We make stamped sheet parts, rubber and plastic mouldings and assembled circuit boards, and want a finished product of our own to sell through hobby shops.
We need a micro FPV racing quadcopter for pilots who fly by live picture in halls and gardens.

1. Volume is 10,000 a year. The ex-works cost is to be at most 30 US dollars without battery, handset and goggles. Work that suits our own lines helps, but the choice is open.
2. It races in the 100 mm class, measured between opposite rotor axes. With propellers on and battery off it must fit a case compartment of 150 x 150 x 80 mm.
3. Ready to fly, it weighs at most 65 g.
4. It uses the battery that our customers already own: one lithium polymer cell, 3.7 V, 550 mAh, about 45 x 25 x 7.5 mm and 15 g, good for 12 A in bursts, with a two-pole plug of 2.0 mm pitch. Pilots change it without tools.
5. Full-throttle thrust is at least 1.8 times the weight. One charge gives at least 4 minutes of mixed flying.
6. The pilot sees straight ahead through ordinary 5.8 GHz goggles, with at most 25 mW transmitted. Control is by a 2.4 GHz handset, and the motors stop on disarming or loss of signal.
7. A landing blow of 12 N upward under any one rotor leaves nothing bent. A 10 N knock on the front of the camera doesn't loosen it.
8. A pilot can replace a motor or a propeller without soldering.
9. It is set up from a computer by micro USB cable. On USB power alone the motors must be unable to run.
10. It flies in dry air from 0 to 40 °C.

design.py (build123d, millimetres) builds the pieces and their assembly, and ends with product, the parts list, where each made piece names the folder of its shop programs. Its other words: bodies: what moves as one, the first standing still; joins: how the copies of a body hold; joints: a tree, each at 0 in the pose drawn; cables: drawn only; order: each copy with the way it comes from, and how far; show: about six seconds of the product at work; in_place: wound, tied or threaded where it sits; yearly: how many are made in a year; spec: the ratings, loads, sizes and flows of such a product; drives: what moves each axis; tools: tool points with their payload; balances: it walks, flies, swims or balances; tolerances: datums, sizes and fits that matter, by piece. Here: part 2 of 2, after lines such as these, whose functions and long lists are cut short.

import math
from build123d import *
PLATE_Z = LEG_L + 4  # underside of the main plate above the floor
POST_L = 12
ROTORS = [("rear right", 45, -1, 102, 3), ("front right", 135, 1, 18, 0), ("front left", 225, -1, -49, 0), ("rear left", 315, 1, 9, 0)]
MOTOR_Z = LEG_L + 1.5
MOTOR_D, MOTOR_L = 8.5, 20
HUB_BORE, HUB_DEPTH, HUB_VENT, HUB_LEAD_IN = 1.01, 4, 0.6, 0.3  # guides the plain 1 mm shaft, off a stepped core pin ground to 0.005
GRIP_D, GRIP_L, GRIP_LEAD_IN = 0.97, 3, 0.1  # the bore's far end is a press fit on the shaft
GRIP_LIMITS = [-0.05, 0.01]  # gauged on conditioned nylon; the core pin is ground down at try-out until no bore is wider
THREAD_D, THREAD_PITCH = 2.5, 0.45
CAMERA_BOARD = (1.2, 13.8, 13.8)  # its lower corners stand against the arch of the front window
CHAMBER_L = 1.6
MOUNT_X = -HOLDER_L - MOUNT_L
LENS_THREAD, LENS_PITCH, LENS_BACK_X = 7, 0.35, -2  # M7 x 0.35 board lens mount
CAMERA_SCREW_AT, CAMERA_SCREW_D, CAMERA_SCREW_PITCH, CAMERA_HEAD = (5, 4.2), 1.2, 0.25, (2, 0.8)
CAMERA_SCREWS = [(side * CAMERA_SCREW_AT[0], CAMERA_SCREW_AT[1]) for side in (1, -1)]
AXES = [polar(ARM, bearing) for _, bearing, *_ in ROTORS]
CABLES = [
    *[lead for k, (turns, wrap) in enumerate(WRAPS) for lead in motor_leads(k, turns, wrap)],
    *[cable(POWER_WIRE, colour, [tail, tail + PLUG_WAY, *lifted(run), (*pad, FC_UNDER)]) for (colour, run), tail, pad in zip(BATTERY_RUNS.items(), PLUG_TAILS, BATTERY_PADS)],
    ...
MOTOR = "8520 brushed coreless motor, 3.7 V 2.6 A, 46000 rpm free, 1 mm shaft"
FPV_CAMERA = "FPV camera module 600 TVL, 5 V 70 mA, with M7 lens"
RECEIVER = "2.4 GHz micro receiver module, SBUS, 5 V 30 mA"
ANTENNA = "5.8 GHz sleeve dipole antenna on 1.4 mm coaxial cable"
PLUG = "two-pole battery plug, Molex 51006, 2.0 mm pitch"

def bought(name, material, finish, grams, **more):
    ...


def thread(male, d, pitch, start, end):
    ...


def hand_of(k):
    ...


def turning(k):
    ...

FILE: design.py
def motor(k):
    return ([f"Motor {part}-{k + 1}" for part in ("can", "sleeve", "magnet")] + [f"Motor cap {hand_of(k)}"]
            + [f"Motor {part}-{2 * k + n}" for part in ("brush", "bush") for n in (1, 2)] + turning(k))


def flight(*phases):
    """Each phase: seconds, and the turns that rotors 1 to 4 make in it."""
    show, turns = [], [0] * len(ROTORS)
    for seconds, more in phases:
        turns = [a + b for a, b in zip(turns, more)]
        show.append({"move": {rotor[0]: rotor[2] * 360 * n for rotor, n in zip(ROTORS, turns)}, "seconds": seconds, "steady": True})
    return show


FOUR = range(len(ROTORS))
CAMERA_PARTS = ["Camera board-1", "Camera chips-1", "Camera holder-1", "Camera screw-1", "Camera screw-2", "Lens barrel-1", "Lens glass-1"]
FROM_ABOVE, FROM_BELOW = [0, 0, 1], [0, 0, -1]

product = {
    "name": "100 mm brushed micro FPV racing quadcopter",
    "yearly": 10000,
    "pieces": {
        "Main plate": {"folder": "main_plate", "material": "aluminium 7075-T6", "finish": "#1e1e1c anodised aluminium"},
        "Top plate": {"folder": "top_plate", "material": "aluminium 7075-T6", "finish": "#1e1e1c anodised aluminium"},
        "Grommet": {"folder": "grommet", "material": "rubber NBR", "finish": "#26272b rubber"},
        "Propeller CW": {"folder": "propeller_cw", "material": "PA6", "finish": "#101114 plastic"},
        "Propeller CCW": {"folder": "propeller_ccw", "material": "PA6", "finish": "#101114 plastic"},
        "Flight controller": {"folder": "flight_controller", "material": "FR4", "finish": "black plastic"},
        "Video transmitter": {"folder": "video_transmitter", "material": "FR4", "finish": "black plastic"},
        "Controller pad": {"folder": "controller_pad", "material": "foam", "finish": "black rubber"},
        "Module tape": {"folder": "module_tape", "material": "foam", "finish": "black rubber"},
        "Post": bought("hexagon standoff M2.5 x 12, female-female, 5 across flats, nylon", "nylon", "black plastic", 0.23,
                       threads=[thread(False, THREAD_D, THREAD_PITCH, (0, 0, z), (0, 0, POST_L / 2)) for z in (0, POST_L)]),
        "Screw": bought("ISO7045 M2.5x6", "nylon", "black plastic", 0.07),
        "Motor can": bought(MOTOR, "steel, nickel plated", "nickel", 1.7),
        "Motor cap CW": bought(MOTOR, "PBT", "#9a9284 plastic", 0.1),
        "Motor cap CCW": bought(MOTOR, "PBT", "white plastic", 0.1),
        "Motor brush": bought(MOTOR, "silver-palladium on bronze", "brass", 0.01),
        "Motor sleeve": bought(MOTOR, "brass", "brass", 0.3),
        "Motor magnet": bought(MOTOR, "neodymium", "steel", 2.4),
        "Motor bush": bought(MOTOR, "sintered bronze", "bronze", 0.03),
        "Motor shaft": bought(MOTOR, "stainless steel, hardened", "steel", 0.15),
        "Motor rotor disc": bought(MOTOR, "PBT", "dark grey plastic", 0.04),
        "Motor commutator": bought(MOTOR, "silver alloy", "silver", 0.02),
        "Motor winding": bought(MOTOR, "copper", "copper", 0.5),
        "Motor thrust washer": bought(MOTOR, "polyester", "white plastic", 0.001),
        "Receiver board": bought(RECEIVER, "FR4", "#14301e plastic", 0.7),
        "Receiver chips": bought(RECEIVER, "epoxy", "black plastic", 0.3),
        "Receiver aerial": bought(RECEIVER, "copper wire in pvc", "black plastic", 0.1),
        "Receiver socket": bought(RECEIVER, "LCP", "black plastic", 0.04),
        "Receiver plug": bought("Molex Pico-EZmate plug 78172, 4 ways, keyed", "PBT", "black plastic", 0.03),
        "Motor socket": bought("Molex Pico-EZmate socket 78171, 2 ways, 3 A", "LCP", "black plastic", 0.03),
        "Motor plug": bought("Molex Pico-EZmate plug 78172, 2 ways, 3 A, keyed", "PBT", "black plastic", 0.02),
        "Video socket": bought("Molex Pico-EZmate socket 78171, 3 ways", "LCP", "black plastic", 0.03),
        "Video plug": bought("Molex Pico-EZmate plug 78172, 3 ways, keyed", "PBT", "black plastic", 0.02),
        "Shrink sleeve": bought("clear heat-shrink tube 10 mm, 32 long", "PET", "clear", 0.15, flexible=True),
        # The stem is drawn as one rod; its core is soldered to the transmitter's J3 and its braid to J4
        "Antenna stem": bought(ANTENNA, "coaxial cable", "black plastic", 0.25),
        "Antenna tube": bought(ANTENNA, "brass, nickel plated", "nickel", 0.5),
        "Antenna whip": bought(ANTENNA, "copper wire in PTFE", "white plastic", 0.02),
        "Antenna skin": bought(ANTENNA, "polyolefin", "clear", 0.08),
        "Antenna tie": bought("cable tie 1.8 x 60, nylon, 36 N", "nylon", "black plastic", 0.04),
        "Camera board": bought(FPV_CAMERA, "FR4", "#4c4a2c plastic", 0.4,
                               threads=[thread(False, CAMERA_SCREW_D, CAMERA_SCREW_PITCH, (0, *at), (CAMERA_BOARD[0], *at)) for at in CAMERA_SCREWS]),
        "Camera chips": bought(FPV_CAMERA, "epoxy", "dark grey plastic", 0.15),
        "Camera holder": bought(FPV_CAMERA, "PC", "black plastic", 0.45, threads=[thread(False, LENS_THREAD, LENS_PITCH, (MOUNT_X, 0, 0), (-CHAMBER_L, 0, 0))]),
        "Camera screw": bought(FPV_CAMERA, "steel, nickel plated", "nickel", 0.05,
                              threads=[thread(True, CAMERA_SCREW_D, CAMERA_SCREW_PITCH, (0, 0, 0), (CAMERA_BOARD[0], 0, 0))]),
        "Lens barrel": bought(FPV_CAMERA, "aluminium, anodised", "black plastic", 0.7, threads=[thread(True, LENS_THREAD, LENS_PITCH, (MOUNT_X, 0, 0), (LENS_BACK_X, 0, 0))]),
        "Lens glass": bought(FPV_CAMERA, "glass", "clear", 0.2),
        "Power plug": bought(PLUG, "nylon", "white plastic", 0.17),
        "Power plug pin": bought(PLUG, "brass, tinned", "tin", 0.04),
        "Battery band": bought("rubber band, round cord 1.2 x 16", "rubber", "#2c2c2c rubber", 0.1),
    },
    "tolerances": {f"Propeller {hand}": {"features": [{"at": [GRIP_D / 2, 0, HUB_DEPTH - GRIP_L / 2], "size": GRIP_LIMITS}]} for hand in ("CW", "CCW")},
    "bodies": {"frame": ["Main plate-1"], **{f"rotor {k + 1}": turning(k) + [f"Propeller {hand_of(k)}"] for k in FOUR}},
    "joins": [
        *[[f"Grommet-{k + 1}", "Main plate-1", "snap"] for k in FOUR],
        *[[f"Motor can-{k + 1}", f"Grommet-{k + 1}", "press"] for k in FOUR],
        *[[f"Propeller {hand_of(k)}", f"Motor shaft-{k + 1}", "press"] for k in FOUR],
        # The foam pads stick by their own adhesive and peel off for repair
        ["Controller pad-1", "Main plate-1", "glue"], ["Flight controller-1", "Controller pad-1", "glue"],
        ["Module tape-1", "Top plate-1", "glue"], ["Receiver board-1", "Module tape-1", "glue"],
        ["Module tape-2", "Top plate-1", "glue"], ["Shrink sleeve-1", "Module tape-2", "glue"],
        *[[f"Motor socket-{k + 1}", "Flight controller-1", "solder"] for k in FOUR],
        ["Video socket-1", "Flight controller-1", "solder"], ["Video socket-2", "Camera board-1", "solder"],
        *[[f"{lead} plug-{n}", f"{lead} socket-{n}", "press"] for lead, count in (("Motor", 4), ("Video", 2), ("Receiver", 1)) for n in range(1, count + 1)],
        # The tie pins the antenna's cable on the tail, so that a knock on the antenna ends there and not at the solder
        ["Antenna stem-1", "Video transmitter-1", "solder"], ["Antenna tie-1", "Antenna stem-1", "tie"], ["Antenna tie-1", "Top plate-1", "tie"],
        # The camera is shut between the plates, with its board in the tines' slots. The glue takes only shear: half of a knock on the lens, 0.4 MPa at 10 N
        ["Camera holder-1", "Main plate-1", "glue"], ["Camera chips-1", "Camera board-1", "solder"], ["Lens glass-1", "Lens barrel-1", "glue"],
        # The band has no knot: stretched by over a third, it is hooked over both tabs and pins the plug
        ["Battery band-1", "Main plate-1", "tie"], ["Battery band-1", "Power plug-1", "tie"],
    ],
    "joints": [{"name": ROTORS[k][0], "type": "hinge", "on": "frame", "moves": f"rotor {k + 1}", "at": [*AXES[k], MOTOR_Z + MOTOR_L], "axis": [0, 0, 1]} for k in FOUR],
    # Direct drive. All four at full throttle pull a full cell down to 3.3 V, and each lifts 32 g at 21500 rpm and 2.6 A;
    # one alone reaches 25000 rpm for the moment of a flip. The craft hovers at 14500 rpm
    "drives": [{"joint": ROTORS[k][0], "by": [f"Motor can-{k + 1}", f"Motor shaft-{k + 1}"], "rated": 0.0018, "peak": 0.0045, "speed": 150000, "brake": False} for k in FOUR],
    # The band carries the pilot's exchangeable 15 g battery, and 5 g more at most
    "tools": [{"on": "Main plate-1", "at": [0, 0, PLATE_Z], "payload_kg": 0.02}],
    "balances": True,
    # Supply rails
    #   VBAT  3.7 V, 4 A in hover and 11 A in bursts: the pilot's 1S 550 mAh lithium polymer battery, through the power plug and its red and black
    #         leads to J1 of the controller, and through F1, a 15 A fuse against short circuits. The plug is the one that this battery comes with
    #         and the only switch; it is run above its 2 A catalogue rating, as is usual on such craft. It is parked under the band while the battery charges.
    #   +5V   5 V, 0.3 A: step-up U3 and L1 from VBAT, for video transmitter and camera. The transmitter has a 3.3 V regulator of its own.
    #   RADIO 4.7 V, 30 mA: from +5V through D8 or from USB through D5, for the receiver.
    #   +3V0  3.0 V, 60 mA: regulator U4, from VBAT through Q5 or from USB through D9, for processor U1, gyro U2 and the gates.
    #         On USB alone the controller and the receiver run, and the motors and the video are dead.
    # Motors, 2.6 A at full throttle and 6 A for the instant of starting, each between VBAT (way 1 of its plug) and a low-side MOSFET
    # (5 A, 20 A in pulses, rated at 3 V on the gate) with a 2 A freewheel diode; no brakes or encoders
    #   rear right: Q1, J2, red and blue pair.  front right: Q2, J3, white and black pair.
    #   front left: Q3, J4, red and blue pair.  rear left: Q4, J5, white and black pair.
    # Sensors and radio
    #   Gyro and accelerometer: U2 on the controller, by I2C.  Cell voltage, for the low-cell warning and landing: divider R10, R11.
    #   Receiver: from J6 to the plug on the receiver, red 5 V, black ground, yellow SBUS, green telemetry.
    #   Video transmitter: from its J1 to the plug in J7, red and black.  Camera: from its J2 to the plug on the camera, red 5 V, black ground, yellow video.
    #   USB, for setting up: J8 on the controller; the TVS array U5 clamps both data lines at the socket, ahead of R15 and R16.
    # Stop: disarming, a lost radio link, or a jammed rotor (the gyro no longer follows the command) drops all four gates,
    # which R5 to R8 also hold off in reset; pulling the plug cuts every rail.
    # Limit: U1 holds the throttle's running average, not its short bursts, to what the power plug is measured to stand at 40 °C.
    "cables": CABLES,
    "order": [
        {"put": ["Main plate-1"]},
        {"put": [f"Grommet-{k + 1}" for k in FOUR], "from": FROM_BELOW, "travel": 10},
        {"put": [f"Post-{k + 1}" for k in FOUR], "from": FROM_ABOVE, "travel": 10},
        {"put": [f"Screw-{k + 1}" for k in FOUR], "from": FROM_BELOW, "travel": 12},
        *[{"put": motor(k), "from": FROM_ABOVE, "travel": 12} for k in FOUR],
        {"put": ["Controller pad-1"], "from": FROM_ABOVE, "travel": 20},
        {"group": "controller", "steps": [  # the battery's and the receiver's leads are soldered on here
            {"put": ["Flight controller-1"]},
            {"put": [*[f"Motor socket-{k + 1}" for k in FOUR], "Video socket-1"], "from": FROM_ABOVE, "travel": 5}]},
        {"put": ["@controller"], "from": FROM_ABOVE, "travel": 20},
        {"put": [f"Motor plug-{k + 1}" for k in FOUR], "from": FROM_ABOVE, "travel": 5},
        {"put": ["Power plug-1", "Power plug pin-1", "Power plug pin-2"], "from": FROM_BELOW, "travel": 10},
        {"put": ["Battery band-1"], "in_place": "wound"},  # stretched and hooked on
        {"group": "video", "steps": [  # its five leads, with their two plugs, are soldered on and clipped flush; sleeve and tape insulate them from the plate
            {"put": ["Video transmitter-1"]},
            {"put": ["Antenna stem-1", "Antenna tube-1", "Antenna whip-1", "Antenna skin-1"], "from": FROM_ABOVE, "travel": 8},
            {"put": ["Shrink sleeve-1"], "in_place": "threaded"}]},  # slipped over loose, then shrunk with hot air
        {"group": "roof", "steps": [
            {"put": ["Top plate-1"]},
            {"put": ["Module tape-1"], "from": FROM_BELOW, "travel": 8},
            {"put": ["Receiver board-1", "Receiver chips-1", "Receiver aerial-1", "Receiver socket-1"], "from": FROM_BELOW, "travel": 8},
            {"put": ["Module tape-2"], "from": FROM_ABOVE, "travel": 10},
            {"put": ["@video"], "from": FROM_ABOVE, "travel": 15},  # its supply plug goes through the hatch first
            {"put": ["Antenna tie-1"], "in_place": "tied"},
            {"put": ["Receiver plug-1"], "from": FROM_BELOW, "travel": 5}]},
        {"group": "camera", "steps": [
            {"put": CAMERA_PARTS},
            {"put": ["Video socket-2"], "from": [1, 0, 0], "travel": 5},
            {"put": ["Video plug-2"], "from": [1, 0, 0], "travel": 5}]},
        {"put": ["@camera"], "from": FROM_ABOVE, "travel": 20},
        {"put": ["Video plug-1"], "from": FROM_ABOVE, "travel": 5},
        {"put": ["@roof"], "from": FROM_ABOVE, "travel": 20},
        {"put": [f"Screw-{k + 5}" for k in FOUR], "from": FROM_ABOVE, "travel": 12},
        {"put": [f"Propeller {hand_of(k)}" for k in FOUR], "from": FROM_ABOVE, "travel": 12},  # a pin backs each motor's end cap through the grommet's mouth
    ],
    "show": flight((1, (1, 1, 1, 1)), (1.6, (5, 5, 5, 5)), (1.2, (4, 2, 2, 4)), (1.2, (4, 4, 2, 2)), (1.2, (4, 2, 4, 2))),
    "spec": {"grams": 43, "volts": 3.7, "watts": 40},
}
